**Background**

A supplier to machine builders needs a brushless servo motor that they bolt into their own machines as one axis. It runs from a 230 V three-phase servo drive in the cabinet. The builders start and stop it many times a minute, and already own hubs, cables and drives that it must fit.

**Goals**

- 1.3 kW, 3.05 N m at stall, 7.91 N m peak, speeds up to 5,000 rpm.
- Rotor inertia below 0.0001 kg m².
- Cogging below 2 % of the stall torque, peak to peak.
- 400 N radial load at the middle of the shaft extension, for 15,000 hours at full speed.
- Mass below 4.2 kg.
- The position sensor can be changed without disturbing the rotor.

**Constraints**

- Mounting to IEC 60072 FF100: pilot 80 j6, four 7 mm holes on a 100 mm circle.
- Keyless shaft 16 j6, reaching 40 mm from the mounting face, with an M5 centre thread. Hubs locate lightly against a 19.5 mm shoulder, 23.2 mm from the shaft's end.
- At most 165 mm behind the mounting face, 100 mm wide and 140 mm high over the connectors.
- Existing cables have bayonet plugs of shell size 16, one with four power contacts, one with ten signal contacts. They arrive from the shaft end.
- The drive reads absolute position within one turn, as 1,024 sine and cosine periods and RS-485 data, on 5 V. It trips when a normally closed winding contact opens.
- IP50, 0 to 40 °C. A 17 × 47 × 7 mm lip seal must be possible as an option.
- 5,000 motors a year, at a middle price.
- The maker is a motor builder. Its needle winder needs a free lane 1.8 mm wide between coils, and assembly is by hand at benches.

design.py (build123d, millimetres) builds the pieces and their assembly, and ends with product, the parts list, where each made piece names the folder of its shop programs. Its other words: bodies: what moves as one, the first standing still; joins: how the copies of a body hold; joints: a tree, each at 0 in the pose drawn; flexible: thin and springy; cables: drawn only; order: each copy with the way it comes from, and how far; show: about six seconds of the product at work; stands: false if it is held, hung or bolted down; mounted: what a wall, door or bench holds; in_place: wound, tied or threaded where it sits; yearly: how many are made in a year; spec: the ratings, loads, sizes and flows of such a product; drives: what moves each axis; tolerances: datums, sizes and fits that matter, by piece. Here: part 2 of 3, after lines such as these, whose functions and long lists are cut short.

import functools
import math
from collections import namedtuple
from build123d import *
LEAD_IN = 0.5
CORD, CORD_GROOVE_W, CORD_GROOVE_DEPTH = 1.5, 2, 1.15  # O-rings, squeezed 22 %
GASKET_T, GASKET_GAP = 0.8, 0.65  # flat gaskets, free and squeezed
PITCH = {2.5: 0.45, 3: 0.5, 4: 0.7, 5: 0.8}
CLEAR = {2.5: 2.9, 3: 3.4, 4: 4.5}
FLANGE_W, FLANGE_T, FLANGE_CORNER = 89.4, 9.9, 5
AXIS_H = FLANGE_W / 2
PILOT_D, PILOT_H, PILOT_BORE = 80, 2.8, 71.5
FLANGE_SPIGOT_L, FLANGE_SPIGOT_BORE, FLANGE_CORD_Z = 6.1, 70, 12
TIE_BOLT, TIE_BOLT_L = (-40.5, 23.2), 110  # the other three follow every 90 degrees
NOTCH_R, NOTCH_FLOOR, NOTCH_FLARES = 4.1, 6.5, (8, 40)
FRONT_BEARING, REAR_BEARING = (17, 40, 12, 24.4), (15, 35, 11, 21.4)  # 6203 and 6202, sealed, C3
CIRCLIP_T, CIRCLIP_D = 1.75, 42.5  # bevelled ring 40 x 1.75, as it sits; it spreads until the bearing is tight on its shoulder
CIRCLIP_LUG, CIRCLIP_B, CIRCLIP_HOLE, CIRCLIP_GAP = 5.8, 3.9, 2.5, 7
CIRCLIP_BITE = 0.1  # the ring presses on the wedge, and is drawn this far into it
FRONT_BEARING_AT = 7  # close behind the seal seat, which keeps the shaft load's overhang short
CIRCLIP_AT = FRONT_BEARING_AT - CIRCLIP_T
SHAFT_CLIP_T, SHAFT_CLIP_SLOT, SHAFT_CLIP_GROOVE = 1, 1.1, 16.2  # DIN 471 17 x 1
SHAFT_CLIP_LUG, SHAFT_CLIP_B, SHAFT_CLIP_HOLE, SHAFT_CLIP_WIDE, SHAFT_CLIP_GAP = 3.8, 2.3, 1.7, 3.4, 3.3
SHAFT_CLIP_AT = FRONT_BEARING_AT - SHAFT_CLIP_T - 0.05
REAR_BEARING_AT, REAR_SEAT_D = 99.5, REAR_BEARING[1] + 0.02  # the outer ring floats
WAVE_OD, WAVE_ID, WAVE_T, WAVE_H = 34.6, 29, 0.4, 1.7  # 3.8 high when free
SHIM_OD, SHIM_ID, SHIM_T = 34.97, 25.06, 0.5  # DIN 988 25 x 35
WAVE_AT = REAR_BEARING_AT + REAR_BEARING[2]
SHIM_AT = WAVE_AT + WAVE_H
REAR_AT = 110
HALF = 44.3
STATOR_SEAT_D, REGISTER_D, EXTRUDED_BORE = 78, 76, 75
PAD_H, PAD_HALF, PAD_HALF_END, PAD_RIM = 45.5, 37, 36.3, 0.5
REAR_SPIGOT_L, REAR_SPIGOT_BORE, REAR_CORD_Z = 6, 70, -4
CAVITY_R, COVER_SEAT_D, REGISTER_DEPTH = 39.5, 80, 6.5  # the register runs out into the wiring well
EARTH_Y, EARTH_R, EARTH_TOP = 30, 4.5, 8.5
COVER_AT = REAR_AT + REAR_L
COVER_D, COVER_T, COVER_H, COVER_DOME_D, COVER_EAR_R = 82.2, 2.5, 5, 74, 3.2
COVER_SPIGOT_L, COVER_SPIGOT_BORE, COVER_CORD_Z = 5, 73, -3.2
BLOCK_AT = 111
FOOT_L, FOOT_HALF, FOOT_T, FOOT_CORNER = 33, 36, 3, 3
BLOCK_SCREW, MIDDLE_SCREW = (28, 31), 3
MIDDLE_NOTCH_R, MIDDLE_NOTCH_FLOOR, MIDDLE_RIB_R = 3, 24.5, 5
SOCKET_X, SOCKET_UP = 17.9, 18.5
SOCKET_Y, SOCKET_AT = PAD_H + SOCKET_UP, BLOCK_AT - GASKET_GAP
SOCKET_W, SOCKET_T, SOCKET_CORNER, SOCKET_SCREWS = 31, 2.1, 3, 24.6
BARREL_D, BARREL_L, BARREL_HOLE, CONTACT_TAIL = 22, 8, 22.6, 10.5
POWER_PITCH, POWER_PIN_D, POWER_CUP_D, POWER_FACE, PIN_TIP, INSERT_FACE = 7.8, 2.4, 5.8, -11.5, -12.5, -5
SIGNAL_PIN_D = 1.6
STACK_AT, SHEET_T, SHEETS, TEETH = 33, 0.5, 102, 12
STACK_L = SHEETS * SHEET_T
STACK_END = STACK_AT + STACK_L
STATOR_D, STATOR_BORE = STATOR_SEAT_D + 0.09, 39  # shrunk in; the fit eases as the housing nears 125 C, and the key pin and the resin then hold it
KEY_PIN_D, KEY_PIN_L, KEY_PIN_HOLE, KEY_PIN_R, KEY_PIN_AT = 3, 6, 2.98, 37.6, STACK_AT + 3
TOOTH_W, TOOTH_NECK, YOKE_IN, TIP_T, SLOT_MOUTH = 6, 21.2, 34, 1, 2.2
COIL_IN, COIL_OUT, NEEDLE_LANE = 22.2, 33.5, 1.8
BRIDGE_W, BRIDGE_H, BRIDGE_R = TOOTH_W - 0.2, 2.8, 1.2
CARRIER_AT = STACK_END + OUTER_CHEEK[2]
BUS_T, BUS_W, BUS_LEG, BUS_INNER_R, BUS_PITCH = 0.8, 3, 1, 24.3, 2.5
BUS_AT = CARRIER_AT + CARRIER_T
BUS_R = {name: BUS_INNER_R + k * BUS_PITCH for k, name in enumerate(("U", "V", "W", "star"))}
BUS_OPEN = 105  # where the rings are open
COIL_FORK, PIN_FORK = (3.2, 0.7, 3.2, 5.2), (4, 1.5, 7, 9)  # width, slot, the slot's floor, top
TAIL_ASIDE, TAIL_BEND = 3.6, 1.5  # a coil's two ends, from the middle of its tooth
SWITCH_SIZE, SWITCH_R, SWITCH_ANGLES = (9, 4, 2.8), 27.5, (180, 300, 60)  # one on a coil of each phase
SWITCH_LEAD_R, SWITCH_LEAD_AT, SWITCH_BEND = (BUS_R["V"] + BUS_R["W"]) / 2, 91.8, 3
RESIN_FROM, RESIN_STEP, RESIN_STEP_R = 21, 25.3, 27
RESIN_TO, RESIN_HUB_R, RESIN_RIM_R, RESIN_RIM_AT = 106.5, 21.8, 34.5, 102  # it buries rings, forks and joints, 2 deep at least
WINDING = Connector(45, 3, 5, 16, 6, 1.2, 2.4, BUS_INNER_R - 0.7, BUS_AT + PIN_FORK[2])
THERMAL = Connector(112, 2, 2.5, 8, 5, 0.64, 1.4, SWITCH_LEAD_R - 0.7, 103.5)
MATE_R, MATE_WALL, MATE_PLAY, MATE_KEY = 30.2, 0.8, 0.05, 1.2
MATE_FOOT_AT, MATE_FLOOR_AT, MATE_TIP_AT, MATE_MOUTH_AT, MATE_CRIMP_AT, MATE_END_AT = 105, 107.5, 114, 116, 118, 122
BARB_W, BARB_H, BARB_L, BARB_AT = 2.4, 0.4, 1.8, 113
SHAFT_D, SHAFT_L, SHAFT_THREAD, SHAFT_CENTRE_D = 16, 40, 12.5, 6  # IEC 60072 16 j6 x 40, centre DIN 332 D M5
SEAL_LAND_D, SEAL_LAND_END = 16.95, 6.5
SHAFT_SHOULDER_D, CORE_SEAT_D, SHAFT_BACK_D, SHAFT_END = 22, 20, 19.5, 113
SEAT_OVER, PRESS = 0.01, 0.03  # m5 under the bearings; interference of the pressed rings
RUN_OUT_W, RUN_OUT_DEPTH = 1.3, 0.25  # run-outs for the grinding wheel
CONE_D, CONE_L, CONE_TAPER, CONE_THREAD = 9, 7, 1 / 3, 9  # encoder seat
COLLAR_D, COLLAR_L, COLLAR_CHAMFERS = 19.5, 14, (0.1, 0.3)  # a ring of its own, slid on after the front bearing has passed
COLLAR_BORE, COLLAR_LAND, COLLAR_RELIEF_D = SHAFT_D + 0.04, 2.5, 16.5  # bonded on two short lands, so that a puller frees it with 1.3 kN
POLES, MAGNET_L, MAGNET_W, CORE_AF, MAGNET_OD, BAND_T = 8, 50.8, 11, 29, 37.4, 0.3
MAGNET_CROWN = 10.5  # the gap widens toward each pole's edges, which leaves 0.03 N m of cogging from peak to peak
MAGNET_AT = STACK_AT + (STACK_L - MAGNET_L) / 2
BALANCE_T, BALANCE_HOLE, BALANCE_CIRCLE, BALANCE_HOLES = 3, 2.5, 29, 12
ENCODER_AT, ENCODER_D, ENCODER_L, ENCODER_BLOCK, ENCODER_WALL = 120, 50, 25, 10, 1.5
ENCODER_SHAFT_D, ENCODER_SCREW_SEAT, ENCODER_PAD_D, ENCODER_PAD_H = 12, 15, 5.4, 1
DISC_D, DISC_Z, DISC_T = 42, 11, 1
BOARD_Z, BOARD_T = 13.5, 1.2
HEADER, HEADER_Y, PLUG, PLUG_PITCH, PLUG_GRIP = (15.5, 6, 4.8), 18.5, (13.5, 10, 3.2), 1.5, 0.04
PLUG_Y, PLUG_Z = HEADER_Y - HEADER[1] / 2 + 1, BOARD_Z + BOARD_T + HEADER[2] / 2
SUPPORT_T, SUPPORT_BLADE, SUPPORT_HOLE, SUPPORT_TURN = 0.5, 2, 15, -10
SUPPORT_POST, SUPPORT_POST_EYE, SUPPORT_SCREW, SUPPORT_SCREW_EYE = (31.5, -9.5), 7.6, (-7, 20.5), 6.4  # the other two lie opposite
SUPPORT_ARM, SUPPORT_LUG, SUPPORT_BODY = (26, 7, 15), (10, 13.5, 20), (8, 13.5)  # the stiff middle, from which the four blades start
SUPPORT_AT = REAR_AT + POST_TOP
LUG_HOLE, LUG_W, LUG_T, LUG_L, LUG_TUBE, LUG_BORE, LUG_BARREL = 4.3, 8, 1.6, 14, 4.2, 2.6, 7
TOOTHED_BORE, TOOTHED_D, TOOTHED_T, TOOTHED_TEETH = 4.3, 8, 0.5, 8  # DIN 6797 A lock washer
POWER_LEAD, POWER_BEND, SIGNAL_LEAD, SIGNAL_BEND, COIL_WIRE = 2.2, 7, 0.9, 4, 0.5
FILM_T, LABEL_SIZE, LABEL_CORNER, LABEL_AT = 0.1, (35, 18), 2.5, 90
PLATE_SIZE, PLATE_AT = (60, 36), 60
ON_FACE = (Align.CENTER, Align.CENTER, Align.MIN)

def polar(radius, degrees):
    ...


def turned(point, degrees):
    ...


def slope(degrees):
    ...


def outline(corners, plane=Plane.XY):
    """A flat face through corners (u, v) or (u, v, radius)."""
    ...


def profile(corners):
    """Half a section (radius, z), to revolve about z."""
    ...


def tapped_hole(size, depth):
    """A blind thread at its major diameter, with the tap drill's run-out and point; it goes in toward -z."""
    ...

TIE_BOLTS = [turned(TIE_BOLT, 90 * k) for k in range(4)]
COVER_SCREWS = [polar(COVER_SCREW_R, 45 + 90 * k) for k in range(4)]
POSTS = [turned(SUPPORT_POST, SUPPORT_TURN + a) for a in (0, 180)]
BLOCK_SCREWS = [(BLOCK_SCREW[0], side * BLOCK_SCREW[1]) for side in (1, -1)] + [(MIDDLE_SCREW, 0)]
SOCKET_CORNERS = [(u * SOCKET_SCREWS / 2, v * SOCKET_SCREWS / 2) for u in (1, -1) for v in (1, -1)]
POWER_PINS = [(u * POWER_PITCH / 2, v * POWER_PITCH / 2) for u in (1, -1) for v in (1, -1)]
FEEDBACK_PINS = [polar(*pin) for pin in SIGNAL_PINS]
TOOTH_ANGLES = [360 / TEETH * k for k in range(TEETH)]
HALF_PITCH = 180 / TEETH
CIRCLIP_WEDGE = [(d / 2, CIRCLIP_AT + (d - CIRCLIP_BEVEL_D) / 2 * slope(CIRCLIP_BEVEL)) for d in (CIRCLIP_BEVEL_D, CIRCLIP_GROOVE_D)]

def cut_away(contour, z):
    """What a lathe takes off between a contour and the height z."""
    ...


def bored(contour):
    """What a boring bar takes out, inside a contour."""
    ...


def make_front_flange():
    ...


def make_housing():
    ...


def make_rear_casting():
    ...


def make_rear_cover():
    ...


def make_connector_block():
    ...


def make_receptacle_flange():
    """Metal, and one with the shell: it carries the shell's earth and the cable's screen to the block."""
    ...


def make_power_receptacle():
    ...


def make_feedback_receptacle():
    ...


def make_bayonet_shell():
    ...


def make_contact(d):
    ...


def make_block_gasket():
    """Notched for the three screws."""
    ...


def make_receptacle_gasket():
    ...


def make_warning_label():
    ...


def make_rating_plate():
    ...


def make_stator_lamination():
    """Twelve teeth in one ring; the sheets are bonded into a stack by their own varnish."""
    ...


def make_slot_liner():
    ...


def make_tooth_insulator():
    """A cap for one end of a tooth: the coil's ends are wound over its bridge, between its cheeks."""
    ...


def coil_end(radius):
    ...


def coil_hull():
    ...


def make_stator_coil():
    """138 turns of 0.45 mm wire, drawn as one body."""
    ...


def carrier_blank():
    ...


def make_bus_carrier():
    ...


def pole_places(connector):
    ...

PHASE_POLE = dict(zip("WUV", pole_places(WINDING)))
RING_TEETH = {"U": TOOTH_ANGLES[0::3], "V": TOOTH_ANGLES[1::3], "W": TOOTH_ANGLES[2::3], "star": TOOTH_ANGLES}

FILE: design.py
def tail_angles(name):
    """A coil starts at its phase's ring on one side of the tooth, and ends at the star ring on the other."""
    return [tooth + (-1 if name == "star" else 1) * math.degrees(TAIL_ASIDE / BUS_R[name]) for tooth in RING_TEETH[name]]


def forks(name):
    """Angle and sizes of each fork on a ring, from its opening on: one for each coil's end, and a taller one for the socket's pin."""
    found = [(angle, *COIL_FORK) for angle in tail_angles(name)]
    if name in PHASE_POLE:
        found.append((WINDING.angle + math.degrees(math.asin(PHASE_POLE[name] / BUS_R[name])), *PIN_FORK))
    return sorted((BUS_OPEN + (angle - BUS_OPEN) % 360, *sizes) for angle, *sizes in found)


def ring_ends(name):
    beyond = math.degrees((COIL_FORK[0] / 2 + BUS_LEG / 2) / BUS_R[name])
    return forks(name)[0][0] - beyond, forks(name)[-1][0] + beyond


def bus_ring(name, slotted=True):
    """An open hoop of strip. Each fork is pinched shut round its wire or pin and fused; it is drawn open"""
    radius, (start, end) = BUS_R[name], ring_ends(name)

    def strip(angle, z0, z1):
        inner, outer = radius - BUS_T / 2, radius + BUS_T / 2
        return outline([(inner, z0), (outer, z0), (outer, z1), (inner, z1)], Plane.XZ.rotated((0, 0, angle)))

    with BuildPart() as ring:
        revolve(strip(start, 0, BUS_W), Axis.Z, end - start)
        for angle, way in ((start, -90), (end, 90)):  # both ends stay straight
            extrude(strip(angle, 0, BUS_W), amount=BUS_LEG, dir=polar(1, angle + way))
        for angle, width, slot, floor, top in forks(name):
            arc = math.degrees(width / radius)
            revolve(strip(angle - arc / 2, BUS_W, top), Axis.Z, arc)
            if slotted:
                with Locations(Location((*polar(radius, angle), floor), angle)):
                    Box(2 * BUS_T, slot, top, align=ON_FACE, mode=Mode.SUBTRACT)
    return ring.part


def make_star_ring():
    return bus_ring("star")


def make_bus_ring_u():
    return bus_ring("U")


def make_bus_ring_v():
    return bus_ring("V")


def make_bus_ring_w():
    return bus_ring("W")


def make_thermal_switch():
    with BuildPart() as switch:
        Box(*SWITCH_SIZE, align=ON_FACE)
        fillet(switch.edges().group_by(Axis.Z)[-1], 0.5)
    return switch.part


def nose_section(connector, play, z):
    """A plug's nose or the room for it; one cut corner keys it. x points away from the motor's axis."""
    u, v = connector.thick / 2 - MATE_WALL - play, connector.wide / 2 - MATE_WALL - play
    return outline([(-u, -v), (u, -v), (u, v - MATE_KEY), (u - MATE_KEY, v), (-u, v)], Plane.XY.offset(z))


def connector_hull(connector, z0, z1):
    with BuildPart() as hull:
        with BuildSketch(Plane.XY.offset(z0)):
            RectangleRounded(connector.thick, connector.wide, 1)
        extrude(amount=z1 - z0)
    return hull.part


def make_stator_socket(connector):
    with BuildPart() as socket:
        add(connector_hull(connector, MATE_FOOT_AT, MATE_MOUTH_AT))
        extrude(nose_section(connector, 0, MATE_FLOOR_AT), amount=MATE_MOUTH_AT - MATE_FLOOR_AT, mode=Mode.SUBTRACT)
        with Locations((-connector.thick / 2, 0, BARB_AT - BARB_L - 0.2)):  # the plug's barb catches here
            Box(3 * MATE_WALL, BARB_W + 0.4, BARB_L + 0.2, align=ON_FACE, mode=Mode.SUBTRACT)
        with Locations(*[(0, y, MATE_FOOT_AT) for y in pole_places(connector)]):
            Box(connector.pin, connector.pin, MATE_FLOOR_AT - MATE_FOOT_AT, align=ON_FACE, mode=Mode.SUBTRACT)
    return socket.part


def make_socket_pin(connector):
    """Square wire with a right-angle tail."""
    half, tail, top = connector.pin / 2, connector.tail_to - MATE_R, connector.tail_at + connector.pin
    with BuildPart() as pin:
        extrude(outline([(tail, connector.tail_at), (half, connector.tail_at, 0.5 * connector.pin), (half, MATE_TIP_AT), (-half, MATE_TIP_AT), (-half, top),
                         (tail, top)], Plane.XZ), amount=half, both=True)
    return pin.part


def make_stator_plug(connector):
    side = MATE_WALL + MATE_PLAY - connector.thick / 2
    barb = [(side, BARB_AT - BARB_L), (side - BARB_H, BARB_AT - 0.5), (side - BARB_H, BARB_AT - 0.1), (side, BARB_AT)]
    with BuildPart() as plug:
        add(connector_hull(connector, MATE_MOUTH_AT, MATE_END_AT))
        extrude(nose_section(connector, MATE_PLAY, MATE_MOUTH_AT), amount=MATE_FLOOR_AT + 0.2 - MATE_MOUTH_AT)
        extrude(outline(barb, Plane.XZ), amount=BARB_W / 2, both=True)
        for size, z in ((connector.pin + 0.2, MATE_FLOOR_AT), (connector.contact, MATE_FLOOR_AT + 1)):
            with Locations(*[(0, y, z) for y in pole_places(connector)]):
                Box(size, size, MATE_END_AT - z, align=ON_FACE, mode=Mode.SUBTRACT)
    return plug.part


def make_plug_contact(connector):
    """A crimped box contact."""
    mouth = MATE_FLOOR_AT + 1
    with BuildPart() as contact:
        with Locations((0, 0, mouth)):
            Box(connector.contact, connector.contact, MATE_CRIMP_AT - mouth, align=ON_FACE)
            Box(connector.pin, connector.pin, MATE_TIP_AT + 0.5 - mouth, align=ON_FACE, mode=Mode.SUBTRACT)
    return contact.part


def seat_of(connector):
    return Rot(0, 0, connector.angle) * Pos(MATE_R, 0)


# each coil's end: its angle, the radius at which it rises beside its ring, and whether it then bends outward (1) or inward into its fork
COIL_TAILS = [(angle, BUS_R[name] - way * (BUS_T + COIL_WIRE) / 2, way) for name, way in (("U", -1), ("V", 1), ("W", -1), ("star", 1)) for angle in tail_angles(name)]
TAIL_BEND_AT = BUS_AT + COIL_FORK[2]
FORWARD = Rot(180, 0, 0)  # a head or an end that faces the shaft
COIL_PLACES = [Location((0, 0, STACK_AT + STACK_L / 2), a) for a in TOOTH_ANGLES]
CAP_PLACES = [*(Location((0, 0, STACK_AT), a) * FORWARD for a in TOOTH_ANGLES), *(Location((0, 0, STACK_END), a) for a in TOOTH_ANGLES)]
SWITCH_PLACES = [Location((0, 0, coil_end(SWITCH_R)), a) * Pos(SWITCH_R, 0) * Rot(0, -HALF_PITCH, 0) for a in SWITCH_ANGLES]


def wire_way(u, way, start, level, bend, half, plane):
    """The room of a wire that runs along z at u, and bends aside to that level."""
    up = math.copysign(1, level - start)
    back, front, over, under = u - way * half, u + way * half, level + up * (half + 0.05), level - up * (bend + 0.1)
    return outline([(back, start), (back, over), (u + way * (bend + half), over), (u + way * (bend + half), under), (front, under), (front, start)], plane)


def make_stator_potting():
    """Heat-conducting resin round the coils, the bus rings and all their joints; a mould keeps the bore and both hubs free and holds the sockets while it cures."""
    bore, seat, hub_step = STATOR_BORE / 2, STATOR_SEAT_D / 2, BUS_AT + BUS_W
    buried = [(coil_hull(), COIL_PLACES), (make_tooth_insulator(), CAP_PLACES), (make_thermal_switch(), SWITCH_PLACES), (carrier_blank(), [Pos(0, 0, CARRIER_AT)]),
              *((bus_ring(name, slotted=False), [Pos(0, 0, BUS_AT)]) for name in BUS_R)]
    for connector in (WINDING, THERMAL):
        buried += [(connector_hull(connector, MATE_FOOT_AT, MATE_MOUTH_AT), [seat_of(connector)]),
                   (make_socket_pin(connector), [seat_of(connector) * Pos(0, y) for y in pole_places(connector)])]
    with BuildPart() as resin:
        revolve(profile([(bore, RESIN_STEP), (RESIN_STEP_R - 0.5, RESIN_STEP), (RESIN_STEP_R, RESIN_FROM), (seat, RESIN_FROM),
                         (seat, STACK_AT), (bore, STACK_AT)]), Axis.Z)
        revolve(profile([(bore, STACK_END), (REGISTER_D / 2, STACK_END), (REGISTER_D / 2, RESIN_RIM_AT), (RESIN_RIM_R + 0.2, RESIN_RIM_AT), (RESIN_RIM_R, RESIN_TO),
                         (RESIN_HUB_R + 0.2, RESIN_TO), (RESIN_HUB_R, hub_step), (bore, hub_step)]), Axis.Z)
        with BuildSketch(Plane.XY.offset(STACK_AT)):  # it fills the whole slot; only the winding needle's lanes are drawn
            with PolarLocations(bore + 0.1, TEETH, HALF_PITCH):
                Rectangle(YOKE_IN - bore + 0.4, NEEDLE_LANE - 0.04, align=(Align.MIN, Align.CENTER))
        extrude(amount=STACK_L)
        for part, places in buried:
            with Locations(*places):
                add(part, mode=Mode.SUBTRACT)
        with BuildPart(mode=Mode.SUBTRACT):  # the room of the wires
            wire, lead = COIL_WIRE / 2 + 0.05, SIGNAL_LEAD / 2 + 0.15
            for angle, radius, way in COIL_TAILS:
                extrude(wire_way(radius, way, STACK_END + BRIDGE_H, TAIL_BEND_AT + TAIL_BEND, TAIL_BEND, wire, Plane.XZ.rotated((0, 0, angle))), amount=wire, both=True)
            with Locations((0, 0, SWITCH_LEAD_AT)):
                Torus(SWITCH_LEAD_R, lead)
            for y in pole_places(THERMAL):
                extrude(wire_way(y, math.copysign(1, y), THERMAL.tail_at + 0.1, SWITCH_LEAD_AT, SWITCH_BEND, lead,
                                 Plane.YZ.rotated((0, 0, THERMAL.angle)).offset(SWITCH_LEAD_R - 0.1)), amount=lead + 0.2, both=True)
    return resin.part


# ================================================================ rotor

SHOULDER_FROM, SHOULDER_TO = FRONT_BEARING_AT + FRONT_BEARING[2], MAGNET_AT - BALANCE_T
CORE_SEAT_END = MAGNET_AT + MAGNET_L + BALANCE_T + 1
# ground lengths: diameter, from, to
JOURNALS = [(SHAFT_D, -SHAFT_L, -PILOT_H), (SEAL_LAND_D, -PILOT_H, SEAL_LAND_END), (FRONT_BEARING[0] + SEAT_OVER, SEAL_LAND_END, SHOULDER_FROM),
            (CORE_SEAT_D + PRESS, SHOULDER_TO, CORE_SEAT_END), (REAR_BEARING[0] + SEAT_OVER, REAR_BEARING_AT, SHAFT_END)]
# run-outs beside the shoulders: diameter, from
RUN_OUTS = [(SHAFT_D - 2 * RUN_OUT_DEPTH, -PILOT_H - RUN_OUT_W), (FRONT_BEARING[0] - 2 * RUN_OUT_DEPTH, SHOULDER_FROM - RUN_OUT_W),
            (CORE_SEAT_D - 2 * RUN_OUT_DEPTH, SHOULDER_TO), (REAR_BEARING[0] - 2 * RUN_OUT_DEPTH, REAR_BEARING_AT)]
CONE_END_D = CONE_D - CONE_L * CONE_TAPER


def shaft_contours(stock=0):
    """The outside from each end toward the shoulder in the middle, with so much left on the ground lengths."""
    end, land, front, core, rear = (d / 2 + stock for d, _, _ in JOURNALS)
    top, back = SHAFT_SHOULDER_D / 2, SHAFT_BACK_D / 2
    drive = [(SHAFT_D / 2 - 0.8, -SHAFT_L), (end, 0.8 + stock - SHAFT_L), (end, -PILOT_H - 0.5), (SEAL_LAND_D / 2 - 0.2, -PILOT_H),
             (land, 0.5 - PILOT_H + 2.5 * stock), (land, SEAL_LAND_END - 0.3), (front, SEAL_LAND_END), (front, SHOULDER_FROM),
             (top - 0.3, SHOULDER_FROM), (top, SHOULDER_FROM + 0.3)]
    tail = [(REAR_BEARING[0] / 2 - LEAD_IN, SHAFT_END), (rear, SHAFT_END - LEAD_IN - stock), (rear, REAR_BEARING_AT), (back - 0.3, REAR_BEARING_AT),
            (back, REAR_BEARING_AT - 0.3), (back, CORE_SEAT_END + 1.5), (core, CORE_SEAT_END - 3 * stock), (core, SHOULDER_TO), (top, SHOULDER_TO)]
    return drive, tail


def make_shaft():
    drive, tail = shaft_contours()
    with BuildPart() as shaft:
        revolve(profile([(0, -SHAFT_L), *drive, *reversed(tail), (0, SHAFT_END)]), Axis.Z)
        for d, z in RUN_OUTS:
            revolve(profile([(d / 2, z), (SHAFT_SHOULDER_D, z), (SHAFT_SHOULDER_D, z + RUN_OUT_W), (d / 2, z + RUN_OUT_W)]), Axis.Z, mode=Mode.SUBTRACT)
        with BuildSketch(Plane.XY.offset(SHAFT_CLIP_AT)):
            Circle(SHAFT_SHOULDER_D / 2)
            Circle(SHAFT_CLIP_GROOVE / 2, mode=Mode.SUBTRACT)
        extrude(amount=SHAFT_CLIP_SLOT, mode=Mode.SUBTRACT)
        with Locations(Location((0, 0, -SHAFT_L), (180, 0, 0))):
            add(tapped_hole(5, SHAFT_THREAD), mode=Mode.SUBTRACT)
        with Locations((0, 0, -SHAFT_L)):
            Cone(SHAFT_CENTRE_D / 2, 0, SHAFT_CENTRE_D / 2 / slope(30), align=ON_FACE, mode=Mode.SUBTRACT)
        with Locations((0, 0, SHAFT_END - CONE_L)):  # seat and thread for the encoder
            Cone(CONE_END_D / 2, CONE_D / 2, CONE_L, align=ON_FACE, mode=Mode.SUBTRACT)
            add(tapped_hole(4, CONE_THREAD), mode=Mode.SUBTRACT)
    return shaft.part


def bush_section(bore, outside, length, inner, outer):
    """A ring with both mouths and both rims chamfered."""
    r, big = bore / 2, outside / 2
    return profile([(r + inner, 0), (big - outer, 0), (big, outer), (big, length - outer), (big - outer, length),
                    (r + inner, length), (r, length - inner), (r, inner)])


COLLAR_RELIEF = [(COLLAR_BORE / 2, COLLAR_L - COLLAR_LAND), (COLLAR_RELIEF_D / 2, COLLAR_L - COLLAR_LAND - 1),
                 (COLLAR_RELIEF_D / 2, COLLAR_LAND + 1), (COLLAR_BORE / 2, COLLAR_LAND)]


def make_shaft_collar():
    with BuildPart() as collar:
        revolve(bush_section(COLLAR_BORE, COLLAR_D, COLLAR_L, *COLLAR_CHAMFERS), Axis.Z)
        revolve(bored(COLLAR_RELIEF), Axis.Z, mode=Mode.SUBTRACT)
    return collar.part


def make_rotor_core():
    with BuildPart() as core:
        with BuildSketch():
            RegularPolygon(CORE_AF / 2, POLES, major_radius=False, rotation=180 / POLES)  # a flat for each magnet
            Circle(CORE_SEAT_D / 2, mode=Mode.SUBTRACT)
        extrude(amount=MAGNET_L)
        chamfer(core.edges().filter_by(GeomType.CIRCLE), LEAD_IN)
    return core.part


def make_balancing_ring():
    with BuildPart() as ring:
        with BuildSketch():
            Circle(MAGNET_OD / 2)
            Circle(CORE_SEAT_D / 2, mode=Mode.SUBTRACT)
            with PolarLocations(BALANCE_CIRCLE / 2, BALANCE_HOLES):  # filled with putty as the balance needs
                Circle(BALANCE_HOLE / 2, mode=Mode.SUBTRACT)
        extrude(amount=BALANCE_T)
    return ring.part


def make_rotor_magnet():
    with BuildPart() as magnet:
        with BuildSketch():
            with Locations((MAGNET_OD / 2 - MAGNET_CROWN, 0)):
                Circle(MAGNET_CROWN)
            with Locations((CORE_AF / 2, 0)):
                Rectangle(MAGNET_OD, MAGNET_W, align=(Align.MIN, Align.CENTER), mode=Mode.INTERSECT)
        extrude(amount=MAGNET_L)
    return magnet.part


def make_rotor_band():
    """Glass tape, wound wet; its epoxy fills the valleys between the magnets."""
    magnet = make_rotor_magnet()
    with BuildPart() as band:
        with BuildSketch():
            Circle(MAGNET_OD / 2 + BAND_T)
            Circle(MAGNET_OD / 2, mode=Mode.SUBTRACT)
        extrude(amount=MAGNET_L + 2 * BALANCE_T)
        with BuildSketch(Plane.XY.offset(BALANCE_T)):
            Circle(MAGNET_OD / 2 + BAND_T / 2)
            RegularPolygon(CORE_AF / 2, POLES, major_radius=False, rotation=180 / POLES, mode=Mode.SUBTRACT)
        extrude(amount=MAGNET_L)
        with Locations((0, 0, BALANCE_T)), PolarLocations(0, POLES):
            add(magnet, mode=Mode.SUBTRACT)
    return band.part


# ================================================================ bearings and small standard parts

def inner_ring(bore, outside, width, middle):
    with BuildPart() as ring:
        revolve(bush_section(bore, middle, width, 0.4, 0.1), Axis.Z)
        with Locations((0, 0, width / 2)):
            Torus((bore + outside) / 4, 0.14 * (outside - bore) + 0.02, mode=Mode.SUBTRACT)  # raceway
    return ring.part


def outer_ring(bore, outside, width, middle):
    """The outer ring with its balls and both seals, which lie a little below the faces."""
    r, land, big = middle / 2 + 0.1, outside / 2 - 0.14 * (outside - bore) + 0.5, outside / 2
    with BuildPart() as ring:
        revolve(profile([(r, 0.4), (land, 0.4), (land, 0), (big - 0.5, 0), (big, 0.5), (big, width - 0.5), (big - 0.5, width), (land, width),
                         (land, width - 0.4), (r, width - 0.4)]), Axis.Z)
        with Locations((0, 0, width / 2)):
            Torus((bore + outside) / 4, 0.14 * (outside - bore))  # the row of balls
    return ring.part


def make_bore_circlip():
    outer = CIRCLIP_D / 2
    reach, across = outer - CIRCLIP_LUG + CIRCLIP_HOLE, CIRCLIP_GAP / 2 + CIRCLIP_HOLE
    turn = math.asin(across / reach)
    with BuildPart() as ring:
        with BuildSketch() as flat:
            Circle(outer + CIRCLIP_B)
            with Locations((0, -0.2 * CIRCLIP_B)):
                Circle(outer - 0.8 * CIRCLIP_B, mode=Mode.SUBTRACT)  # the ring thins toward its lugs
            with Locations(Rot(0, 0, math.degrees(turn)) * Pos(-CIRCLIP_GAP / 4, -outer)):
                Rectangle(2 * CIRCLIP_HOLE + CIRCLIP_GAP / 2, 2 * CIRCLIP_LUG)
            mirror(about=Plane.YZ)
            Circle(outer, mode=Mode.INTERSECT)
            Rectangle(CIRCLIP_GAP, 2 * outer, align=(Align.CENTER, Align.MAX), mode=Mode.SUBTRACT)
            fillet(flat.vertices(), 0.2 * CIRCLIP_B)
            with Locations(*[(side * across, -reach * math.cos(turn)) for side in (-1, 1)]):
                Circle(CIRCLIP_HOLE / 2, mode=Mode.SUBTRACT)
        extrude(amount=CIRCLIP_T)
        revolve(cut_away([(r, z - CIRCLIP_AT - CIRCLIP_BITE) for r, z in CIRCLIP_WEDGE], -1), Axis.Z, mode=Mode.SUBTRACT)
    return ring.part


def make_shaft_circlip():
    inner, across = SHAFT_CLIP_GROOVE / 2, (SHAFT_CLIP_GAP + SHAFT_CLIP_WIDE) / 2
    down = math.sqrt((inner + SHAFT_CLIP_LUG - SHAFT_CLIP_HOLE) ** 2 - across ** 2)
    with BuildPart() as ring:
        with BuildSketch() as flat:
            with Locations((0, 0.2 * SHAFT_CLIP_B)):
                Circle(inner + 0.8 * SHAFT_CLIP_B)  # the ring thins toward its lugs
            with Locations((-across, -0.6 * inner), (across, -0.6 * inner)):
                Rectangle(SHAFT_CLIP_WIDE, inner + SHAFT_CLIP_LUG, align=(Align.CENTER, Align.MAX))
            Circle(inner + SHAFT_CLIP_LUG, mode=Mode.INTERSECT)
            Circle(inner, mode=Mode.SUBTRACT)
            Rectangle(SHAFT_CLIP_GAP, inner + 2 * SHAFT_CLIP_LUG, align=(Align.CENTER, Align.MAX), mode=Mode.SUBTRACT)
            fillet(flat.vertices(), 0.15 * SHAFT_CLIP_B)
            with Locations((-across, -down), (across, -down)):
                Circle(SHAFT_CLIP_HOLE / 2, mode=Mode.SUBTRACT)
        extrude(amount=SHAFT_CLIP_T)
    return ring.part


def make_key_pin():
    with BuildPart() as pin:
        Cylinder(KEY_PIN_D / 2, KEY_PIN_L, align=ON_FACE)
        chamfer(pin.edges().filter_by(GeomType.CIRCLE), 0.3)
    return pin.part


def make_toothed_washer():
    """Pressed flat."""
    with BuildPart() as washer:
        with BuildSketch():
            Circle(TOOTHED_D / 2)
            Circle(TOOTHED_BORE / 2, mode=Mode.SUBTRACT)
            with PolarLocations(TOOTHED_D / 2, TOOTHED_TEETH):
                Rectangle(0.2 * TOOTHED_D, 0.15 * TOOTHED_D, mode=Mode.SUBTRACT)
        extrude(amount=TOOTHED_T)
    return washer.part


def wave_edge(radius):
    wave = (WAVE_H - WAVE_T) / 2
    return Edge.make_spline([(*polar(radius, a), wave + polar(wave, 3 * a)[0]) for a in range(0, 360, 10)], periodic=True)


def make_wave_washer():
    with BuildPart() as washer:
        extrude(Face.make_surface_from_curves(wave_edge(WAVE_ID / 2), wave_edge(WAVE_OD / 2)), amount=WAVE_T, dir=(0, 0, 1))
    return washer.part


def make_shim():
    with BuildPart() as shim:
        with BuildSketch():
            Circle(SHIM_OD / 2)
            Circle(SHIM_ID / 2, mode=Mode.SUBTRACT)
        extrude(amount=SHIM_T)
    return shim.part


def make_o_ring(seat_d):
    with BuildPart() as ring:
        Torus((seat_d - CORD) / 2, CORD / 2)
    return ring.part


def make_cap_screw(d, length):
    """ISO 4762."""
    head, key = {3: (5.5, 2.5), 4: (7, 3)}[d]
    with BuildPart() as screw:
        revolve(profile([(0, -length), (0.38 * d, -length), (d / 2, 0.12 * d - length), (d / 2, 0), (head / 2, 0), (head / 2, d, 0.1 * d), (0, d)]), Axis.Z)
        with BuildSketch(Plane.XY.offset(d)):
            RegularPolygon(key / 2, 6, major_radius=False)
        extrude(amount=-0.55 * d, mode=Mode.SUBTRACT)
    return screw.part


def make_pan_screw(d, length):
    """ISO 7045."""
    head, high = {2.5: (5, 2.1), 3: (5.6, 2.4), 4: (8, 3.1)}[d]
    with BuildPart() as screw:
        revolve(profile([(0, -length), (0.38 * d, -length), (d / 2, 0.12 * d - length), (d / 2, 0), (head / 2, 0),
                         (head / 2, high, 0.55 * high), (0, high)]), Axis.Z)
        with BuildSketch(Plane.XY.offset(high)):
            Rectangle(d, 0.25 * d)
            Rectangle(0.25 * d, d)
        extrude(amount=-0.6 * high, mode=Mode.SUBTRACT)
    return screw.part


def make_earth_lug():
    with BuildPart() as lug:
        with BuildSketch():
            Circle(LUG_W / 2)
            with Locations((LUG_W / 4, 0)):
                Rectangle(LUG_W / 2 + 0.2, LUG_W)
            Circle(LUG_HOLE / 2, mode=Mode.SUBTRACT)
        extrude(amount=LUG_T)
        with BuildSketch(Plane.YZ.offset(LUG_W / 2)):  # the flat palm opens into the tube
            with Locations((0, LUG_T / 2)):
                RectangleRounded(LUG_W, LUG_T, 0.2 * LUG_T)
        with BuildSketch(Plane.YZ.offset(LUG_L - LUG_BARREL)):
            with Locations((0, LUG_TUBE / 2)):
                RectangleRounded(LUG_TUBE, LUG_TUBE, LUG_TUBE / 2 - 0.02)
        loft()
        with BuildSketch(Plane.YZ.offset(LUG_L)):
            with Locations((0, LUG_TUBE / 2)):
                Circle(LUG_TUBE / 2)
                Circle(LUG_BORE / 2, mode=Mode.SUBTRACT)
        extrude(amount=-LUG_BARREL - 0.1)
    return lug.part


# ================================================================ encoder

ENCODER_SCREWS = [turned(SUPPORT_SCREW, SUPPORT_TURN + a) for a in (0, 180)]
ENCODER_THREAD = 6


def make_encoder_body():
    bore, big = ENCODER_SHAFT_D / 2 + 0.05, ENCODER_D / 2
    with BuildPart() as body:
        revolve(profile([(bore, 0), (big, 0, 0.5), (big, BOARD_Z), (big - 2, BOARD_Z), (big - 2, ENCODER_BLOCK), (bore, ENCODER_BLOCK)]), Axis.Z)
        with Locations(*[(x, y, -ENCODER_PAD_H) for x, y in ENCODER_SCREWS]):  # the torque support stands off on two pads
            Cylinder(ENCODER_PAD_D / 2, ENCODER_PAD_H, align=ON_FACE)
            Cylinder(2.5 / 2, ENCODER_THREAD, align=ON_FACE, mode=Mode.SUBTRACT)
    return body.part


def make_encoder_shaft():
    mouth, tube = SHAFT_END - ENCODER_AT, ENCODER_SHAFT_D / 2
    with BuildPart() as shaft:
        revolve(profile([(CLEAR[4] / 2, mouth - CONE_L + 1), (CONE_END_D / 2 + CONE_TAPER / 2, mouth - CONE_L + 1), (CONE_D / 2, mouth),
                         (CONE_D / 2, -1), (tube, -1), (tube, ENCODER_L - 3), (tube - 2, ENCODER_L - 3),
                         (tube - 2, ENCODER_SCREW_SEAT), (CLEAR[4] / 2, ENCODER_SCREW_SEAT)]), Axis.Z)
    return shaft.part


def make_encoder_disc():
    with BuildPart() as disc:
        with BuildSketch(Plane.XY.offset(DISC_Z)):
            Circle(DISC_D / 2)
            Circle(ENCODER_SHAFT_D / 2, mode=Mode.SUBTRACT)
        extrude(amount=DISC_T)
    return disc.part


def make_encoder_board():
    with BuildPart() as board:
        with BuildSketch(Plane.XY.offset(BOARD_Z)):
            Circle(ENCODER_D / 2 - ENCODER_WALL)
            Circle(ENCODER_SHAFT_D / 2 + 1.5, mode=Mode.SUBTRACT)
        extrude(amount=BOARD_T)
        with BuildSketch(Plane.XY.offset(BOARD_Z + BOARD_T)):  # interpolator, memory, line driver and regulator
            with Locations((0, -15.5)):
                Rectangle(9, 9)
            with PolarLocations(15.5, 2, -25):
                Rectangle(4, 5)
            with PolarLocations(15.5, 2, 25):
                Rectangle(3, 3)
        extrude(amount=1.4)
        with Locations((0, -DISC_D / 2 + 3, BOARD_Z - 1)):
            Box(6, 4, 1, align=ON_FACE)
    return board.part


def plug_face(play):
    """The plug seen along its leads, with the rib that keys it."""
    half, thick = PLUG[0] / 2 + play, PLUG[2] / 2 + play
    corners = [(half, -thick), (half, thick), (3 + play, thick), (3 + play, thick + 0.4), (1.5 - play, thick + 0.4),
               (1.5 - play, thick), (-half, thick), (-half, -thick)]
    return outline(corners, Plane((0, PLUG_Y, PLUG_Z), x_dir=(-1, 0, 0), z_dir=(0, 1, 0)))


def make_encoder_header():
    with BuildPart() as header:
        with Locations((0, HEADER_Y, BOARD_Z + BOARD_T)):
            Box(*HEADER, align=ON_FACE)
        extrude(plug_face(-PLUG_GRIP / 2), amount=PLUG[1], mode=Mode.SUBTRACT)
    return header.part


def make_encoder_plug():
    with BuildPart() as plug:
        extrude(plug_face(0), amount=PLUG[1])
    return plug.part


def make_encoder_cap():
    big, top = ENCODER_D / 2, ENCODER_L
    with BuildPart() as cap:
        revolve(profile([(big, BOARD_Z), (big, top, 1.5), (ENCODER_SHAFT_D / 2, top), (ENCODER_SHAFT_D / 2, top - ENCODER_WALL),
                         (big - ENCODER_WALL, top - ENCODER_WALL), (big - ENCODER_WALL, BOARD_Z)]), Axis.Z)
        extrude(plug_face(0.5), amount=2 * PLUG[1], mode=Mode.SUBTRACT)
    return cap.part


def support_outline():
    """From one post's blade round its eye, over the arm, and round the eye of an encoder screw; then the same again opposite."""
    (px, py), (sx, sy), half = SUPPORT_POST, SUPPORT_SCREW, SUPPORT_BLADE / 2
    p, s = SUPPORT_POST_EYE / 2, SUPPORT_SCREW_EYE / 2
    (arm_in, arm_low, arm_high), (lug_in, lug_out, lug_foot), (body_x, body_y) = SUPPORT_ARM, SUPPORT_LUG, SUPPORT_BODY
    corners = [(arm_in, arm_low, 2), (px - half, arm_low, 1), (px - half, py + p, 1), (px - p, py + p, 1.6), (px - p, py - p, 3.5), (px + p, py - p, 3.5),
               (px + p, py + p, 1.6), (px + half, py + p, 1), (px + half, arm_high, 2), (lug_foot, arm_high, 2), (lug_out, sy + half, 2),
               (sx + s, sy + half, 0.8), (sx + s, sy + s, 1.2), (sx - s, sy + s, 3), (sx - s, sy - s, 3), (sx + s, sy - s, 1.2), (sx + s, sy - half, 0.8),
               (lug_in, sy - half, 1), (lug_in, body_y, 2), (-body_x, body_y, 5)]
    return [turned(corner, angle) for angle in (0, 180) for corner in corners]


SUPPORT_HOLES = [(CLEAR[size], turned(place, angle)) for size, place in ((3, SUPPORT_POST), (2.5, SUPPORT_SCREW)) for angle in (0, 180)]


def make_torque_support():
    """A flat spring plate. Its four blades carry the twist along their length (the encoder rings at 1.2 kHz), and bend to follow the shaft's growth and run-out."""
    with BuildPart() as plate:
        with BuildSketch():
            add(outline(support_outline()))
            Circle(SUPPORT_HOLE / 2, mode=Mode.SUBTRACT)
            for d, place in SUPPORT_HOLES:
                with Locations(place):
                    Circle(d / 2, mode=Mode.SUBTRACT)
        extrude(amount=SUPPORT_T)
    return plate.part


# ================================================================ assembly

def on_axis(at, turn=0):
    """The place of a round piece, so far behind the mounting face."""
    return Pos(at, 0, AXIS_H) * Plane.YZ.location * Rot(0, 0, turn)


ON_BLOCK = Pos(BLOCK_AT, 0, AXIS_H + PAD_H)
POWER, FEEDBACK = (on_axis(SOCKET_AT) * Pos(side * SOCKET_X, SOCKET_Y) for side in (1, -1))
ON_ENCODER, ON_WINDING, ON_THERMAL = on_axis(ENCODER_AT), on_axis(0) * seat_of(WINDING), on_axis(0) * seat_of(THERMAL)
SQUEEZE = (GASKET_T - GASKET_GAP) / 2

if __name__ == "__main__":
    lamination, liner, insulator, coil = make_stator_lamination(), make_slot_liner(), make_tooth_insulator(), make_stator_coil()
    magnet, balancing_ring, shell, flange_gasket = make_rotor_magnet(), make_balancing_ring(), make_bayonet_shell(), make_receptacle_gasket()
    power_pin, signal_pin = make_contact(POWER_PIN_D), make_contact(SIGNAL_PIN_D)
    tie_bolt, m3x8, m3x6, m2x5 = make_cap_screw(4, TIE_BOLT_L), make_pan_screw(3, 8), make_pan_screw(3, 6), make_pan_screw(2.5, 5)
    switch, socket_flange, warning_label = make_thermal_switch(), make_receptacle_flange(), make_warning_label()
    winding_pin, thermal_pin, winding_contact, thermal_contact = (make(c) for make in (make_socket_pin, make_plug_contact) for c in (WINDING, THERMAL))
    assembly = Compound(children=[
        on_axis(FLANGE_T) * make_housing(),  # Housing-1
        on_axis(0) * make_front_flange(),  # Front flange-1
        on_axis(REAR_AT) * make_rear_casting(),  # Rear casting-1

        on_axis(COVER_AT) * make_rear_cover(),  # Rear cover-1
        ON_BLOCK * make_connector_block(),  # Connector block-1
        *[on_axis(STACK_AT + k * SHEET_T) * lamination for k in range(SHEETS)],  # Stator lamination
        *[on_axis(STACK_AT, a + HALF_PITCH) * liner for a in TOOTH_ANGLES],  # Slot liner
        *[on_axis(0) * place * insulator for place in CAP_PLACES],  # Tooth insulator
        *[on_axis(0) * place * coil for place in COIL_PLACES],  # Stator coil
        *[on_axis(0) * place * switch for place in SWITCH_PLACES],  # Thermal switch
        on_axis(0) * make_stator_potting(),  # Stator potting-1
        on_axis(KEY_PIN_AT) * Pos(0, -KEY_PIN_R) * Rot(90, 0, 0) * make_key_pin(),  # Stator key pin-1
        on_axis(CARRIER_AT) * make_bus_carrier(),  # Bus carrier-1
        on_axis(BUS_AT) * make_star_ring(),  # Star ring-1
        on_axis(BUS_AT) * make_bus_ring_u(),  # Bus ring U-1
        on_axis(BUS_AT) * make_bus_ring_v(),  # Bus ring V-1
        on_axis(BUS_AT) * make_bus_ring_w(),  # Bus ring W-1
        ON_WINDING * make_stator_socket(WINDING),  # Winding socket-1
        *[ON_WINDING * Pos(0, y) * winding_pin for y in pole_places(WINDING)],  # Winding socket pin
        ON_WINDING * make_stator_plug(WINDING),  # Winding plug-1
        *[ON_WINDING * Pos(0, y) * winding_contact for y in pole_places(WINDING)],  # Winding plug contact
        ON_THERMAL * make_stator_socket(THERMAL),  # Thermal socket-1
        *[ON_THERMAL * Pos(0, y) * thermal_pin for y in pole_places(THERMAL)],  # Thermal socket pin
        ON_THERMAL * make_stator_plug(THERMAL),  # Thermal plug-1
        *[ON_THERMAL * Pos(0, y) * thermal_contact for y in pole_places(THERMAL)],  # Thermal plug contact
        on_axis(0) * make_shaft(),  # Shaft-1
        on_axis(-PILOT_H - COLLAR_L) * make_shaft_collar(),  # Shaft collar-1
        on_axis(MAGNET_AT) * make_rotor_core(),  # Rotor core-1
        *[on_axis(at) * balancing_ring for at in (SHOULDER_TO, MAGNET_AT + MAGNET_L)],  # Balancing ring
        *[on_axis(MAGNET_AT, 360 / POLES * k) * magnet for k in range(POLES)],  # Rotor magnet
        on_axis(SHOULDER_TO) * make_rotor_band(),  # Rotor band-1
        on_axis(FRONT_BEARING_AT) * inner_ring(*FRONT_BEARING),  # Front bearing inner ring-1
        on_axis(FRONT_BEARING_AT) * outer_ring(*FRONT_BEARING),  # Front bearing outer ring-1
        on_axis(CIRCLIP_AT, 45) * make_bore_circlip(),  # Bore circlip-1
        on_axis(SHAFT_CLIP_AT, 90) * make_shaft_circlip(),  # Shaft circlip-1
        on_axis(REAR_BEARING_AT) * inner_ring(*REAR_BEARING),  # Rear bearing inner ring-1
        on_axis(REAR_BEARING_AT) * outer_ring(*REAR_BEARING),  # Rear bearing outer ring-1
        on_axis(WAVE_AT) * make_wave_washer(),  # Wave spring washer-1
        on_axis(SHIM_AT) * make_shim(),  # Shim ring-1
        on_axis(FLANGE_CORD_Z + CORD_GROOVE_W / 2) * make_o_ring(STATOR_SEAT_D),  # Front O-ring-1
        on_axis(REAR_AT + REAR_CORD_Z + CORD_GROOVE_W / 2) * make_o_ring(REGISTER_D),  # Rear O-ring-1
        on_axis(COVER_AT + COVER_CORD_Z + CORD_GROOVE_W / 2) * make_o_ring(COVER_SEAT_D),  # Cover O-ring-1
        *[on_axis(NOTCH_FLOOR) * Pos(p) * FORWARD * tie_bolt for p in TIE_BOLTS],  # Tie bolt, thread lock
        ON_ENCODER * make_encoder_body(),  # Encoder body-1
        ON_ENCODER * make_encoder_shaft(),  # Encoder shaft-1
        ON_ENCODER * make_encoder_disc(),  # Encoder code disc-1
        ON_ENCODER * make_encoder_board(),  # Encoder board-1
        ON_ENCODER * make_encoder_header(),  # Encoder header-1
        ON_ENCODER * make_encoder_cap(),  # Encoder cap-1
        ON_ENCODER * make_encoder_plug(),  # Encoder plug-1
        on_axis(SUPPORT_AT, SUPPORT_TURN) * make_torque_support(),  # Torque support-1
        ON_ENCODER * Pos(0, 0, ENCODER_SCREW_SEAT) * make_cap_screw(4, 35),  # Centre screw, thread lock-1
        *[on_axis(SUPPORT_AT) * Pos(p) * FORWARD * m2x5 for p in ENCODER_SCREWS],  # Encoder screw, thread lock
        *[on_axis(SUPPORT_AT + SUPPORT_T) * Pos(p) * m3x6 for p in POSTS],  # Support screw, thread lock
        on_axis(REAR_AT + EARTH_TOP, 90) * Pos(EARTH_Y, 0) * make_earth_lug(),  # Earth lug-1
        on_axis(REAR_AT + EARTH_TOP + LUG_T) * Pos(0, EARTH_Y) * make_toothed_washer(),  # Earth lock washer-1
        on_axis(REAR_AT + EARTH_TOP + LUG_T + TOOTHED_T) * Pos(0, EARTH_Y) * make_pan_screw(4, 8),  # Earth screw-1
        ON_BLOCK * Pos(0, 0, -SQUEEZE) * make_block_gasket(),  # Block gasket-1
        *[ON_BLOCK * Pos(x, y, FOOT_T) * m3x8 for x, y in BLOCK_SCREWS[:2]],  # Block screw, thread lock
        ON_BLOCK * Pos(MIDDLE_SCREW, 0, MIDDLE_NOTCH_FLOOR) * make_cap_screw(3, 30),  # Middle screw, thread lock-1
        POWER * make_power_receptacle(),  # Power receptacle-1
        POWER * shell,  # Power receptacle shell-1
        POWER * socket_flange,  # Power receptacle flange-1
        *[POWER * Pos(p) * power_pin for p in POWER_PINS],  # Power contact
        FEEDBACK * make_feedback_receptacle(),  # Feedback receptacle-1
        FEEDBACK * shell,  # Feedback receptacle shell-1
        FEEDBACK * socket_flange,  # Feedback receptacle flange-1
        *[FEEDBACK * Pos(p) * signal_pin for p in FEEDBACK_PINS],  # Feedback contact
        *[place * Pos(0, 0, -SQUEEZE) * flange_gasket for place in (POWER, FEEDBACK)],  # Receptacle gasket
        *[place * Pos(x, y, -SOCKET_T) * FORWARD * m3x8 for place in (POWER, FEEDBACK) for x, y in SOCKET_CORNERS],  # Receptacle screw, thread lock
        *[on_axis(COVER_AT + COVER_T) * Pos(p) * m3x8 for p in COVER_SCREWS],  # Cover screw, thread lock
        *[Pos(LABEL_AT, -side * HALF, AXIS_H) * Rot(side * 90, 0, 0) * warning_label for side in (1, -1)],  # Warning label
        Pos(PLATE_AT, 0, AXIS_H - HALF) * FORWARD * make_rating_plate(),  # Rating plate-1
    ])


# ================================================================ leads

BACK, AHEAD, UP, DOWN, NEAR, FAR = [1, 0, 0], [-1, 0, 0], [0, 0, 1], [0, 0, -1], [0, -1, 0], [0, 1, 0]
PHASE_PIN, EARTH_PIN = dict(zip("UWV", POWER_PINS)), POWER_PINS[3]
TAIL_AT = SOCKET_AT + CONTACT_TAIL
THERMAL_PINS = sorted(FEEDBACK_PINS[:2])
ENCODER_PINS = sorted(FEEDBACK_PINS[2:], key=lambda pin: pin[0] + 0.6 * pin[1])  # in the order in which their leads leave the plug


def lead(d, colour, *points):
    """Points are (behind the mounting face, across, above the axis, heading)."""
    return {"d": d, "finish": colour, "through": [["stator", [round(at, 2), round(x, 2), round(AXIS_H + y, 2)], way] for at, x, y, way in points]}


def into_contact(lane, x, y, bend):
    """The end of a lead that rises at 'lane' and turns forward into a contact's tail."""
    return [(lane, x, y - bend, UP), (lane - bend, x, y, AHEAD), (TAIL_AT - 0.5, x, y, AHEAD)]


def from_plug(connector, pole, lane, bend):
    """The start of a lead that leaves one of the stator's plugs and turns upward at 'lane'."""
    x, y = turned((MATE_R, pole), connector.angle)
    return [(MATE_CRIMP_AT - 0.5, x, y, BACK), (lane - bend, x, y, BACK), (lane, x, y + bend, UP)]


def phase_lead(phase, colour):
    across, up = PHASE_PIN[phase]
    lane = MATE_END_AT + POWER_BEND + (4.8 if up > 0 else 0)
    return lead(POWER_LEAD, colour, *from_plug(WINDING, PHASE_POLE[phase], lane, POWER_BEND), *into_contact(lane, SOCKET_X + across, SOCKET_Y + up, POWER_BEND))


def earth_lead():
    at, x, y = REAR_AT + EARTH_TOP + LUG_TUBE / 2, SOCKET_X + EARTH_PIN[0], SOCKET_Y + EARTH_PIN[1]
    turn = at + POWER_BEND
    return lead(POWER_LEAD, "green plastic", (TAIL_AT - 0.5, x, y, BACK), (turn, x, y, BACK), (turn + x / 2, x / 2, y, NEAR), (turn, 0, y, AHEAD),
                (at, 0, y - POWER_BEND, DOWN), (at, 0, EARTH_Y + LUG_L - LUG_BARREL + 1, DOWN))


def encoder_lead(k, pin, colour):
    across, up = pin
    start = (ENCODER_AT + PLUG_Z, (k - 3.5) * PLUG_PITCH, PLUG_Y + PLUG[1] - 0.5, UP)
    lane = TAIL_AT + SIGNAL_BEND + 3.2 + 0.35 * up
    return lead(SIGNAL_LEAD, colour + " plastic", start, *into_contact(lane, across - SOCKET_X, SOCKET_Y + up, SIGNAL_BEND))


def thermal_lead(pole, pin):
    lane = MATE_END_AT + SIGNAL_BEND + (1.5 if pin[1] > 0 else 0)
    return lead(SIGNAL_LEAD, "white plastic", *from_plug(THERMAL, pole, lane, SIGNAL_BEND), *into_contact(lane, pin[0] - SOCKET_X, SOCKET_Y + pin[1], SIGNAL_BEND))


def heading(angle):
    return [0, *(round(v, 3) for v in polar(1, angle))]


def switch_leads():
    """From one pin of the thermal socket once round the coils' ends, through the three switches in series, to the other pin."""
    def arc(start, end):
        return [(SWITCH_LEAD_AT, *polar(SWITCH_LEAD_R, a), heading(a + 90)) for k in range(7) for a in [start + (end - start) * k / 6]]

    def riser(pole, way):
        return [(at, *turned((SWITCH_LEAD_R, pole), THERMAL.angle), way) for at in (THERMAL.tail_at + 0.3, SWITCH_LEAD_AT + SWITCH_BEND)]

    last, first = pole_places(THERMAL)
    bend, side = (math.degrees(length / SWITCH_LEAD_R) for length in (first + SWITCH_BEND, SWITCH_SIZE[1] / 2 - 0.3))
    u, v, w = (THERMAL.angle + (a - THERMAL.angle) % 360 for a in SWITCH_ANGLES)
    runs = [[*riser(first, AHEAD), *arc(THERMAL.angle + bend, u - side)], arc(u + side, v - side), arc(v + side, w - side),
            [*arc(w + side, THERMAL.angle + 360 - bend), *reversed(riser(last, BACK))]]
    return [lead(SIGNAL_LEAD, "white plastic", *run) for run in runs]


def coil_tail(angle, radius, way):
    rise = polar(radius, angle)
    return lead(COIL_WIRE, "copper", (coil_end(radius) - 0.8, *rise, BACK), (TAIL_BEND_AT, *rise, BACK),
                (TAIL_BEND_AT + TAIL_BEND, *polar(radius + way * TAIL_BEND, angle), heading(angle + 90 - 90 * way)))


def copies(name, count, first=1):
    return [f"{name}-{k}" for k in range(first, first + count)]


def put(names, way, travel):
    return {"put": [names] if isinstance(names, str) else names, "from": way, "travel": travel}


def fit(d, z, size, **more):
    return {"at": [d / 2, 0, z], "size": size, **more}


def level(point, band):
    return {"at": list(point), "place": band}


LAMINATIONS, LINERS, COILS, MAGNETS = copies("Stator lamination", SHEETS), copies("Slot liner", TEETH), copies("Stator coil", TEETH), copies("Rotor magnet", POLES)
FRONT_CAPS, REAR_CAPS = copies("Tooth insulator", TEETH), copies("Tooth insulator", TEETH, TEETH + 1)
BUS_RINGS = ["Star ring-1", "Bus ring U-1", "Bus ring V-1", "Bus ring W-1"]
SWITCHES, WINDING_PINS = copies("Thermal switch", len(SWITCH_ANGLES)), copies("Winding socket pin", WINDING.poles)
ENCODER_PARTS = ["Encoder body-1", "Encoder shaft-1", "Encoder code disc-1", "Encoder board-1", "Encoder header-1", "Encoder cap-1"]
ENCODER = "optical encoder 50 mm, single-turn absolute, 1024 sine/cosine, RS-485, 5 V 0.1 A, taper shaft 1:3"
POWER_SOCKET = "bayonet flange receptacle, metal, shell size 16, 4 pins, 500 V 30 A"
FEEDBACK_SOCKET = "bayonet flange receptacle, metal, shell size 16, 19 places, 10 pins, 50 V 5 A"
WINDING_SOCKET = "shrouded right-angle pin header, 3 poles, 5 mm pitch, keyed, 400 V 16 A, 150 C"
WINDING_PLUG = "locking crimp plug, 3 poles, 5 mm pitch, keyed, 400 V 16 A, 150 C"
THERMAL_SOCKET = "shrouded right-angle pin header, 2 poles, 2.5 mm pitch, keyed, 250 V 3 A, 150 C"
THERMAL_PLUG = "locking crimp plug, 2 poles, 2.5 mm pitch, keyed, 250 V 3 A, 150 C"
BLACK = "#1e1e20 paint"
BLACK_SCREW = "blackened steel"
BLACK_NICKEL = "#26262a nickel"  # a plating that conducts
GENERAL = "ISO 2768-mK"

product = {
    "name": "Brushless servo motor, frame 100, 1.3 kW, 230 V",
    "yearly": 5000,
    "pieces": {
        "Housing": {"folder": "housing", "material": "aluminium 6063-T6", "finish": BLACK},
        # the flange is painted black all over, but for its machined front and its seats
        "Front flange": {"folder": "front_flange", "material": "aluminium A380", "finish": "aluminium", "inside": BLACK},
        "Rear casting": {"folder": "rear_casting", "material": "aluminium A380", "finish": BLACK},
        "Rear cover": {"folder": "rear_cover", "material": "aluminium A380", "finish": BLACK},
        "Connector block": {"folder": "connector_block", "material": "aluminium A380", "finish": BLACK},
        "Stator lamination": {"folder": "stator_lamination", "material": "electrical steel M400-50A", "finish": "steel"},
        "Slot liner": {"folder": "slot_liner", "material": "PPSU", "finish": "#f0ead6 plastic"},
        "Tooth insulator": {"folder": "tooth_insulator", "material": "PPS-GF40", "finish": "#c9b48a plastic"},
        "Bus carrier": {"folder": "bus_carrier", "material": "PPS-GF40", "finish": "#c9b48a plastic"},
        "Star ring": {"folder": "star_ring", "material": "copper", "finish": "copper"},
        "Bus ring U": {"folder": "bus_ring_u", "material": "copper", "finish": "copper"},
        "Bus ring V": {"folder": "bus_ring_v", "material": "copper", "finish": "copper"},
        "Bus ring W": {"folder": "bus_ring_w", "material": "copper", "finish": "copper"},
        "Shaft": {"folder": "shaft", "material": "alloy steel 42CrMo4", "finish": "bright steel"},
        "Shaft collar": {"folder": "shaft_collar", "material": "steel C45", "finish": "#77787a steel"},
        "Rotor core": {"folder": "rotor_core", "material": "steel C45", "finish": "steel"},
        "Balancing ring": {"folder": "balancing_ring", "material": "aluminium 5052-H32", "finish": "aluminium"},
        "Torque support": {"folder": "torque_support", "material": "stainless spring steel 301", "finish": "stainless steel"},
        "Block gasket": {"folder": "block_gasket", "material": "rubber FKM", "finish": "black rubber"},
        "Warning label": {"folder": "warning_label", "material": "PET", "finish": "#ecd45a plastic"},
        "Rating plate": {"folder": "rating_plate", "material": "PET", "finish": "#d8d8d8 plastic"},
        "Stator coil": {"bought": "enamelled copper winding wire 0.45 mm, class H, 19 m", "material": "copper", "finish": "copper", "grams": 27},
        "Thermal switch": {"bought": "bimetal thermal protector for windings, 150 C, opens when hot, 250 V 2.5 A, in a cap of reinforced insulation, tested at 4 kV",
                           "material": "PPS", "finish": "white plastic", "grams": 0.2},
        "Winding socket": {"bought": WINDING_SOCKET, "material": "PA46", "finish": "#c9b48a plastic", "grams": 0.9},
        "Winding socket pin": {"bought": WINDING_SOCKET, "material": "copper", "finish": "tin", "grams": 0.23},
        "Winding plug": {"bought": WINDING_PLUG, "material": "PA46", "finish": "white plastic", "grams": 1.1},
        "Winding plug contact": {"bought": WINDING_PLUG, "material": "copper", "finish": "tin", "grams": 0.4},
        "Thermal socket": {"bought": THERMAL_SOCKET, "material": "PA46", "finish": "#c9b48a plastic", "grams": 0.4},
        "Thermal socket pin": {"bought": THERMAL_SOCKET, "material": "brass", "finish": "tin", "grams": 0.05},
        "Thermal plug": {"bought": THERMAL_PLUG, "material": "PA46", "finish": "white plastic", "grams": 0.5},
        "Thermal plug contact": {"bought": THERMAL_PLUG, "material": "brass", "finish": "tin", "grams": 0.13},
        "Stator potting": {"bought": "epoxy potting resin, alumina-filled, class H, 2 g/cm3", "material": "epoxy resin", "finish": "black plastic", "grams": 174},
        "Rotor magnet": {"bought": "NdFeB magnet N42SH, loaf section 11 x 4.2 x 50.8, crown R10.5, nickel-plated", "material": "NdFeB", "finish": "nickel", "grams": 15.5},
        "Rotor band": {"bought": "glass-fibre banding tape with epoxy, 0.3 mm", "material": "glass fibre epoxy", "finish": "#d9d5b0 plastic", "grams": 10},
        "Front bearing inner ring": {"bought": "BEARING 6203", "finish": "bright steel"},
        "Front bearing outer ring": {"bought": "BEARING 6203", "finish": "blackened steel"},
        "Rear bearing inner ring": {"bought": "BEARING 6202", "finish": "bright steel"},
        "Rear bearing outer ring": {"bought": "BEARING 6202", "finish": "blackened steel"},
        "Bore circlip": {"bought": "bevelled bore circlip 40 x 1.75, 15 degrees, for taking up end play", "material": "spring steel",
                         "finish": "blackened spring steel", "grams": 5, "flexible": True},
        "Shaft circlip": {"bought": "shaft circlip DIN 471 17 x 1, groove 16.2 x 1.1", "material": "spring steel",
                          "finish": "bright steel", "grams": 0.8, "flexible": True},
        "Stator key pin": {"bought": f"ISO2338 {KEY_PIN_D}x{KEY_PIN_L}"},
        "Wave spring washer": {"bought": "wave spring washer for bearing 6202, 34.6 x 29 x 0.4, 60 N", "material": "spring steel",
                               "finish": "bright steel", "grams": 0.9, "flexible": True},
        "Shim ring": {"bought": "shim ring 25 x 35 x 0.5, steel, DIN 988", "material": "steel strip, cold rolled", "finish": "steel", "grams": 1.85},
        "Front O-ring": {"bought": "ORING 75x1.5", "material": "rubber FKM"},
        "Rear O-ring": {"bought": "ORING 73x1.5", "material": "rubber FKM"},
        "Cover O-ring": {"bought": "ORING 77x1.5", "material": "rubber FKM"},
        "Encoder body": {"bought": ENCODER, "material": "zinc", "finish": "zinc", "grams": 135,
                         "threads": [{"male": False, "d": 2.5, "pitch": PITCH[2.5], "from": [x, y, -ENCODER_PAD_H], "to": [x, y, ENCODER_THREAD - ENCODER_PAD_H]}
                                     for x, y in ENCODER_SCREWS]},
        "Encoder shaft": {"bought": ENCODER, "material": "stainless steel", "finish": "bright steel", "grams": 19},
        "Encoder code disc": {"bought": ENCODER, "material": "glass", "finish": "clear", "grams": 3},
        "Encoder board": {"bought": ENCODER, "material": "FR4", "finish": "#1d6b3a plastic", "grams": 6},
        "Encoder header": {"bought": ENCODER, "material": "PA6", "finish": "white plastic", "grams": 1},
        "Encoder cap": {"bought": ENCODER, "material": "zinc", "finish": "zinc", "grams": 32},
        "Encoder plug": {"bought": "crimp plug, 8 poles, 1.5 mm pitch, keyed, 50 V 1 A", "material": "PA6", "finish": "white plastic", "grams": 0.6},
        "Power receptacle": {"bought": POWER_SOCKET, "material": "PA6-GF30 V0", "finish": "black plastic", "grams": 8},
        "Power receptacle flange": {"bought": POWER_SOCKET, "material": "brass", "finish": BLACK_NICKEL, "grams": 9.5},
        "Power receptacle shell": {"bought": POWER_SOCKET, "material": "brass", "finish": "nickel", "grams": 12},
        "Power contact": {"bought": POWER_SOCKET, "material": "brass", "finish": "tin", "grams": 0.9},
        "Feedback receptacle": {"bought": FEEDBACK_SOCKET, "material": "PA6-GF30 V0", "finish": "black plastic", "grams": 6},
        "Feedback receptacle flange": {"bought": FEEDBACK_SOCKET, "material": "brass", "finish": BLACK_NICKEL, "grams": 9.5},
        "Feedback receptacle shell": {"bought": FEEDBACK_SOCKET, "material": "brass", "finish": "nickel", "grams": 12},
        "Feedback contact": {"bought": FEEDBACK_SOCKET, "material": "brass", "finish": "tin", "grams": 0.4},
        "Receptacle gasket": {"bought": "conductive flange gasket, shell size 16, 0.8 mm, metal-filled", "material": "silicone", "finish": "black rubber", "grams": 0.8},
